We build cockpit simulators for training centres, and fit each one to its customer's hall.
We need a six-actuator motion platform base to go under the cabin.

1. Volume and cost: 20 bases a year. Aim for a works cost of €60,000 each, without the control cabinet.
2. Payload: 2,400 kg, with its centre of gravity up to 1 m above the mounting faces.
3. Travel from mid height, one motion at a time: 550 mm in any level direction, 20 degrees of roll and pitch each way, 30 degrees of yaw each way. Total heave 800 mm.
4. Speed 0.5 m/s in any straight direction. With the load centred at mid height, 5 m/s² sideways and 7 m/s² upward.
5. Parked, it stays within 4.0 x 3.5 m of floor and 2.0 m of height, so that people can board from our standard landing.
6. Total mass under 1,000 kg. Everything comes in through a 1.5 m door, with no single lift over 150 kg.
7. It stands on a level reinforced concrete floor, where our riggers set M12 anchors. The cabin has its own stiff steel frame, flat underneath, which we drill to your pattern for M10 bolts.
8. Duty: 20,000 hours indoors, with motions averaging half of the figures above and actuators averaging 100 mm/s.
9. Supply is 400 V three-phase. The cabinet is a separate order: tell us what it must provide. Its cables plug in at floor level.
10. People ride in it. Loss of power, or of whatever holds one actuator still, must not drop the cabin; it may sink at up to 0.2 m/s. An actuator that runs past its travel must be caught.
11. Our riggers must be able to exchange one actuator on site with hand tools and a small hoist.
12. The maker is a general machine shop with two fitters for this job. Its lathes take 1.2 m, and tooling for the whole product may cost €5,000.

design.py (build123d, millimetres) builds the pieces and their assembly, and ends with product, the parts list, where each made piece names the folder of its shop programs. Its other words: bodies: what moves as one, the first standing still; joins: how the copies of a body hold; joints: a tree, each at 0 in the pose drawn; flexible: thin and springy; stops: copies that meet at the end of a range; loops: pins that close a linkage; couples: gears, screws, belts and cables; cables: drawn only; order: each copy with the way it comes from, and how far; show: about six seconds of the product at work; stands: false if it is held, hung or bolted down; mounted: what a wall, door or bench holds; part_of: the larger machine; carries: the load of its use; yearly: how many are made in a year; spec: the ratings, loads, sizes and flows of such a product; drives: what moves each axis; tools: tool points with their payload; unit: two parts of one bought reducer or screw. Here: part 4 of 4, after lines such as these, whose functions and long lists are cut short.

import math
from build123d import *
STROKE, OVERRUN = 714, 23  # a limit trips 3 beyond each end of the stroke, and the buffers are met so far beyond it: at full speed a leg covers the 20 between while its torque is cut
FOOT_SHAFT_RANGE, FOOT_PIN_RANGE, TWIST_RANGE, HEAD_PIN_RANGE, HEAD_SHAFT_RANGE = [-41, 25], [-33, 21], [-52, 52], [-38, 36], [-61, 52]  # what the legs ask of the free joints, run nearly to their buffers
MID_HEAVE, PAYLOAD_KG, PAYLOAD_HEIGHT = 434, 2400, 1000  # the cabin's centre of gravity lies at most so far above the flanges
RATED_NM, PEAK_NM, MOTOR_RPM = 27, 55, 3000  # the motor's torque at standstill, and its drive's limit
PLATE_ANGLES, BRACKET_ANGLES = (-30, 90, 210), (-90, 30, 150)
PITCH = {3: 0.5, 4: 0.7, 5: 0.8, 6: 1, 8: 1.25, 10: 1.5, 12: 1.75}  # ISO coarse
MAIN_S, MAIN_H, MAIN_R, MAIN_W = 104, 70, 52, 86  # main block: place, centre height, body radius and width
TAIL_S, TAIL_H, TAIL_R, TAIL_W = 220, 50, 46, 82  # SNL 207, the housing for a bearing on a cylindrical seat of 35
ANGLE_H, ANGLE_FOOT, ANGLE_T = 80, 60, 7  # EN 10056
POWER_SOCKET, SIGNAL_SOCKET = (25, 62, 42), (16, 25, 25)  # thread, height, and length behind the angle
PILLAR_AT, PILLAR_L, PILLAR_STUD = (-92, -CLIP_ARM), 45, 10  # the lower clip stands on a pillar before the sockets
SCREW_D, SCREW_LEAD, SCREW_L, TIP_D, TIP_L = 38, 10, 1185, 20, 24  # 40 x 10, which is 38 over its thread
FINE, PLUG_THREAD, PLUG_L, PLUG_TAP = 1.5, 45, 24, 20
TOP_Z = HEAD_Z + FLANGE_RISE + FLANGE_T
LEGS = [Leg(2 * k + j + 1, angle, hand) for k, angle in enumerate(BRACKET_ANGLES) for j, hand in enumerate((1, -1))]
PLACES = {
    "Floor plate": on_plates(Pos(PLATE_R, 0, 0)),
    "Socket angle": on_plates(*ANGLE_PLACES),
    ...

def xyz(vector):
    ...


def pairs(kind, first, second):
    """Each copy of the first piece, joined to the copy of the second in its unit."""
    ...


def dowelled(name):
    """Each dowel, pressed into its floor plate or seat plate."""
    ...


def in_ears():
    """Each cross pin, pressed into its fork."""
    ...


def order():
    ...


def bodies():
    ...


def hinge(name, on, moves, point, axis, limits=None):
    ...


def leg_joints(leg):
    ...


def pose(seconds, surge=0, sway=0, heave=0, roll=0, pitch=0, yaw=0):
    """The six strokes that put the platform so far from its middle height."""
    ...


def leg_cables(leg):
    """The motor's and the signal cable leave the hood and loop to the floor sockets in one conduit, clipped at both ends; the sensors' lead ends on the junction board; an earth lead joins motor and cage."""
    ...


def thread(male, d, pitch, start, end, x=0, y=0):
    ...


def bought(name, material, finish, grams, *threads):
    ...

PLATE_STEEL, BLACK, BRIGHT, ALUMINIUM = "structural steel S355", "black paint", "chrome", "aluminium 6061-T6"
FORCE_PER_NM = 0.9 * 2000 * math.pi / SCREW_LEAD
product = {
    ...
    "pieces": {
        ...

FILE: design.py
        "Power gland": bought("tapered cable grommet for cable 13.5, bonded to its sheath", "rubber EPDM", "black rubber", 4),
        "Signal gland": bought("tapered cable grommet for cable 5, bonded to its sheath", "rubber EPDM", "black rubber", 2),
        "Lead grommet": bought("flanged cable sleeve 6 x 3 x 23", "rubber EPDM", "black rubber", 1),
        "Lower lead strip": bought("slot cover strip for a 6 groove, U-profile 6.6 x 4.4, cut to 334", "rubber EPDM", "black rubber", 7),
        "Upper lead strip": bought("slot cover strip for a 6 groove, U-profile 6.6 x 4.4, cut to 697", "rubber EPDM", "black rubber", 14),
        "Conduit clip": bought("rubber-lined steel conduit clip DIN 3016, 28 x 15, for M6", "steel DC01", "blackened steel", 22),
        "Clip pillar": bought("male-female hexagon pillar M6 x 45 + 10, 10 across flats, steel", "free-cutting steel 11SMnPb30", "blackened steel", 30,
                              thread(True, 6, PITCH[6], -PILLAR_STUD, 0), thread(False, 6, PITCH[6], PILLAR_L, PILLAR_L - PILLAR_STUD)),
        "Earth lug": bought("bare ring terminal 4 mm2, M5", "copper", "tin", 1.5),
        "Power plug": bought("M23 hybrid motor plug, keyed and screened, 3 + PE + 2 brake + 2 encoder pins, 630 V 30 A", "zinc", "nickel", 140, thread(False, 23, 1, 0, 12)),
        "Power socket": bought("M23 hybrid panel socket with cable clamp, keyed and screened, 3 + PE + 2 brake + 2 encoder pins, 630 V 30 A", "zinc", BLACK, 110,
                               thread(True, POWER_SOCKET[0], FINE, 0, ANGLE_T)),
        "Signal socket": bought("M12 panel socket with cable clamp, keyed, 4 pins, 30 V 2 A", "zinc", BLACK, 25, thread(True, SIGNAL_SOCKET[0], FINE, 0, ANGLE_T)),
        "Main bolt": {"bought": "ISO4017 M12x40", "finish": "blackened steel"},
        "Tail bolt": {"bought": "ISO4017 M12x55", "finish": "blackened steel"},
        "Post bolt": {"bought": "ISO4762 M12x55", "finish": "zinc steel"},
        "Post dowel": {"bought": "ISO2338 6x16"},
        "Tail washer": {"bought": "ISO7089 M12", "finish": "blackened steel"},
        "Post washer": {"bought": "ISO7089 M12", "finish": "zinc steel"},
        "Fork washer": {"bought": "ISO7089 M10"},
        "Cone washer": {"bought": "ISO7089 M8"},
        "Fork screw": {"bought": "ISO4762 M10x25"},
        "Cone screw": {"bought": "ISO4762 M8x30"},
        "Motor screw": {"bought": "ISO4762 M10x20"},
        "Rod screw": {"bought": "ISO4762 M8x25"},
        "Cap screw": {"bought": "ISO4762 M8x20", "finish": "zinc steel"},
        "Ring screw": {"bought": "ISO4762 M6x20"},
        "Earth screw": {"bought": "ISO4762 M5x10", "finish": "zinc steel"},
        "Angle screw": {"bought": "ISO7380 M6x16", "finish": "blackened steel"},
        "Clip screw": {"bought": "ISO7380 M6x10", "finish": "blackened steel"},
        "Clip nut": {"bought": "CLINCH M6"},
        "Gland screw": {"bought": "ISO10642 M8x16", "finish": "zinc steel"},
        "Cover screw": {"bought": "ISO7380 M4x8", "finish": "blackened steel"},
        "Bond screw": {"bought": "ISO7380 M4x8", "finish": "zinc steel"},
        "Sensor screw": {"bought": "ISO7380 M3x10", "finish": "zinc steel"},
        "Hood screw": {"bought": "ISO7380 M3x6", "finish": "blackened steel"},
        "Board standoff": {"bought": "STANDOFF M3x6"},
        "Lock screw": {"bought": "ISO4026 M6x8", "finish": "zinc steel"},
        "Hub screw": {"bought": "ISO4762 M8x25"},
        "Bush screw": {"bought": "ISO4026 M6x20", "finish": "zinc steel"},
        "Nut screw": {"bought": "ISO4026 M6x6"},
        "Stem screw": {"bought": "ISO4026 M5x4"},
        "Plug screw": {"bought": "ISO4026 M5x6", "finish": "zinc steel"},
        "Hole plug": {"bought": "ISO4026 M6x6", "finish": "zinc steel"},
        "Tip circlip": {**bought("shaft circlip DIN 471 20 x 1.2, groove 19 x 1.3", "spring steel", "blackened steel", 1.3), "flexible": True},
    },
    "bodies": bodies(),
    # Screws are 8.8. Every metal thread but the earth screws', the connectors' and the locknuts' takes medium-strength thread locker.
    # The post bolts take 60 N m, for 30 kN: washers and nut blocks then press the aluminium with under 100 MPa. The hub's screw takes 25 N m.
    "joins": [
        # MAG fillet welds, made in a jig
        *pairs("weld", "Bracket cheek", "Top flange"), *pairs("weld", "Bracket wall", "Top flange"), *pairs("weld", "Seat plate", "Top flange"),
        *pairs("weld", "Bracket cheek", "Seat plate"), *pairs("weld", "Bracket wall", "Seat plate"),
        *pairs("press", "Needle bearing", "Joint shaft"), *pairs("press", "Main bearing inner", "Joint shaft"), *pairs("press", "Tail bearing inner", "Joint shaft"),
        *dowelled("Main dowel"), *dowelled("Tail dowel"), *pairs("snap", "End cover", "Tail block"), *pairs("press", "Lead grommet", "Front plate"), *pairs("press", "Rod bush", "Upper sleeve"), *pairs("press", "Shaft seal", "Retaining ring"),
        *pairs("press", "Rod wiper", "Gland ring"), *pairs("press", "Lower buffer", "Lower sleeve"), *pairs("press", "Upper buffer", "Upper sleeve"), *pairs("glue", "Lens", "Hood"),
        *pairs("glue", "Thrust washer", "Joint shaft"), *pairs("press", "Board standoff", "Inner cover"), *pairs("press", "Power gland", "Hood"), *pairs("press", "Signal gland", "Hood"),
        *pairs("press", "Coupling hub", "Ball screw"),  # keyed, and shrunk on warm
        *pairs("clamp", "Motor hub", "Motor rotor"), *pairs("press", "Cone seal", "Cone"), *pairs("press", "Clip nut", "Inner cover"),
        *in_ears(),  # in the shop, with a feeler blade in the fork's gap
        *[[f"Post dowel-{k + 1}", f"Cage post-{k // 2 + 1}", "press"] for k in range(len(PLACES["Post dowel"]))],
        *pairs("press", "Lower lead strip", "Lower sleeve"), *pairs("press", "Upper lead strip", "Barrel"),
    ],
    # The three top brackets are separate: the customer's cabin frame, bolted flat on their flanges, joins them. Here they are one body
    # The free hinges have no stops: the six strokes limit them to these ranges. The head shafts of legs 2 to 6 are the loops.
    "joints": [joint for leg in LEGS for joint in leg_joints(leg)] + [hinge("head shaft 1", "head 1", "platform", LEGS[0].head, LEGS[0].head_axis, HEAD_SHAFT_RANGE)],
    # An unbraked leg at full speed, in the worst pose and with the payload, brings 940 J and 15 kN to the lower buffer, which gives 43 with 73 kN; the upper fork would reach the wiper at 51.
    # It brings 690 J and 5 kN to the upper one, which gives 33 with 53 kN and fills its room at 41; the piston's stem is then still 26 short of the tip guide.
    "stops": [{"joint": f"leg {leg.n}.slide", "at": end, "between": [f"{piece}-{leg.n}", f"{buffer}-{leg.n}"]}
              for leg in LEGS for end, piece, buffer in ((-OVERRUN, "Ball nut", "Lower buffer"), (STROKE + OVERRUN, "Piston", "Upper buffer"))],
    "loops": [{"between": [f"head {leg.n}", "platform"], "at": xyz(leg.head + leg.head_axis * s), "axis": xyz(leg.head_axis)} for leg in LEGS[1:] for s in (MAIN_S, TAIL_S)],
    # The rod's twist also moves the nut, by up to 1.4 mm, which the controller corrects. The couple leaves that out
    "couples": [{"follows": f"motor {leg.n}", "drive": f"leg {leg.n}.slide", "ratio": -360 / SCREW_LEAD, "between": [f"Ball screw-{leg.n}", f"Ball nut-{leg.n}"], "unit": True} for leg in LEGS],
    # With the payload at its greatest height a leg carries 5.8 kN parked, under 11 kN at the end of any one motion, and 15 kN at worst: half of what its brake holds.
    # With the rotor and the screw, 6 m/s2 sideways or 8 m/s2 upward ask 44 N m in the middle, and the latter 53 N m at 320 beside it. At full speed the motor gives 10.2 kN continuously.
    # At half of these cues and a mean 100 mm/s, with a load factor of 1.2, screw and thrust bearings have an L10 life of 28,000 and 24,000 hours.
    "drives": [{"joint": f"leg {leg.n}.slide", "by": [f"Motor case-{leg.n}", f"Motor rotor-{leg.n}"], "rated": round(RATED_NM * FORCE_PER_NM), "peak": round(PEAK_NM * FORCE_PER_NM),
                "speed": MOTOR_RPM / 60 * SCREW_LEAD, "brake": True} for leg in LEGS],
    "tools": [{"on": "Top flange-1", "at": [0, 0, TOP_Z + PAYLOAD_HEIGHT], "payload_kg": PAYLOAD_KG}],

    # The cabinet, with its isolator, six servo drives behind 20 A breakers, braking resistor, 24 V supply, battery backup, controller and safety relay, stands apart; its cables plug into the floor sockets.
    # 400 V three-phase, 15 A at standstill and 30 A peak a leg: servo drive > braking contactor > M23 socket > hybrid motor cable for constant flexing (4 x 2.5 mm2 with earth, and two screened pairs) > motor plug.
    # Whenever the torque is off, that contactor drops out and shorts the windings through 3 ohm: a leg whose brake fails sinks at under 150 mm/s, and its buffer takes it.
    # Earth: the motor cable's core > motor case > 4 mm2 lead > front plate. Each floor plate's lug takes a lead from the cabinet, and the cabin frame earths the top brackets.
    # 24 V, 1.3 A a leg: the drive's brake output, through the safety relay > M23 socket > the motor cable's first pair > spring-applied brake.
    # 10 V, 0.2 A a leg, with the data on it: the drive's encoder input > M23 socket > the second pair > encoder, which also reports the winding's temperature. The screens run unbroken through the M23 shells.
    # 24 V, 0.05 A a leg: cabinet supply > M12 socket > signal cable > board J1 (five ways), fuse and diode > J2 (four ways) > both limit sensors, whose outputs go back to the drive and the safety relay; the board's lamp shows this rail.
    # The stop buttons and the gate switch open both channels of the safety relay: it slows the legs, drops the brakes and takes the torque off all six drives.
    # A limit opens it too, and then brakes and torque go within 40 ms, before even a leg at full speed meets its buffer. A key switch lets the leg creep back.
    # If the mains fail, the battery backup feeds the drives' DC link and the 24 V rail for a minute, and the controller parks the cabin at boarding height.
    # If a drive or the controller fails: 24 V from the battery > keyed hold-to-run rescue switch > the brakes, with the windings shorted, so that the cabin sinks onto the lower buffers at 40 to 150 mm/s.
    # If a leg's cable fails, a rescue lead with the same short and brake supply plugs into its motor. If a brake's coil fails, a long 8 mm key through the outer cover's vent releases it by hand.
    # The machine runs inside the customer's fence: nothing else keeps hands from the legs, or from the hot motors behind the vents.
    "cables": [cable for leg in LEGS for cable in leg_cables(leg)],
    "order": order(),
    "show": [pose(1.2), pose(0.7, pitch=14), pose(1.1, roll=14), pose(1.3, yaw=20), pose(1.3, surge=-320, sway=150), pose(1.6, heave=380)],
    "carries": [{"on": [f"Top flange-{k + 1}" for k in range(len(BRACKET_ANGLES))], "newtons": round(9.81 * PAYLOAD_KG)}],
    "stands": False,
    "mounted": [f"Floor plate-{k + 1}" for k in range(len(PLATE_ANGLES))],
    "part_of": "flight simulator",
    "spec": {"grams": 870000, "volts": 400, "watts": 34200},
}
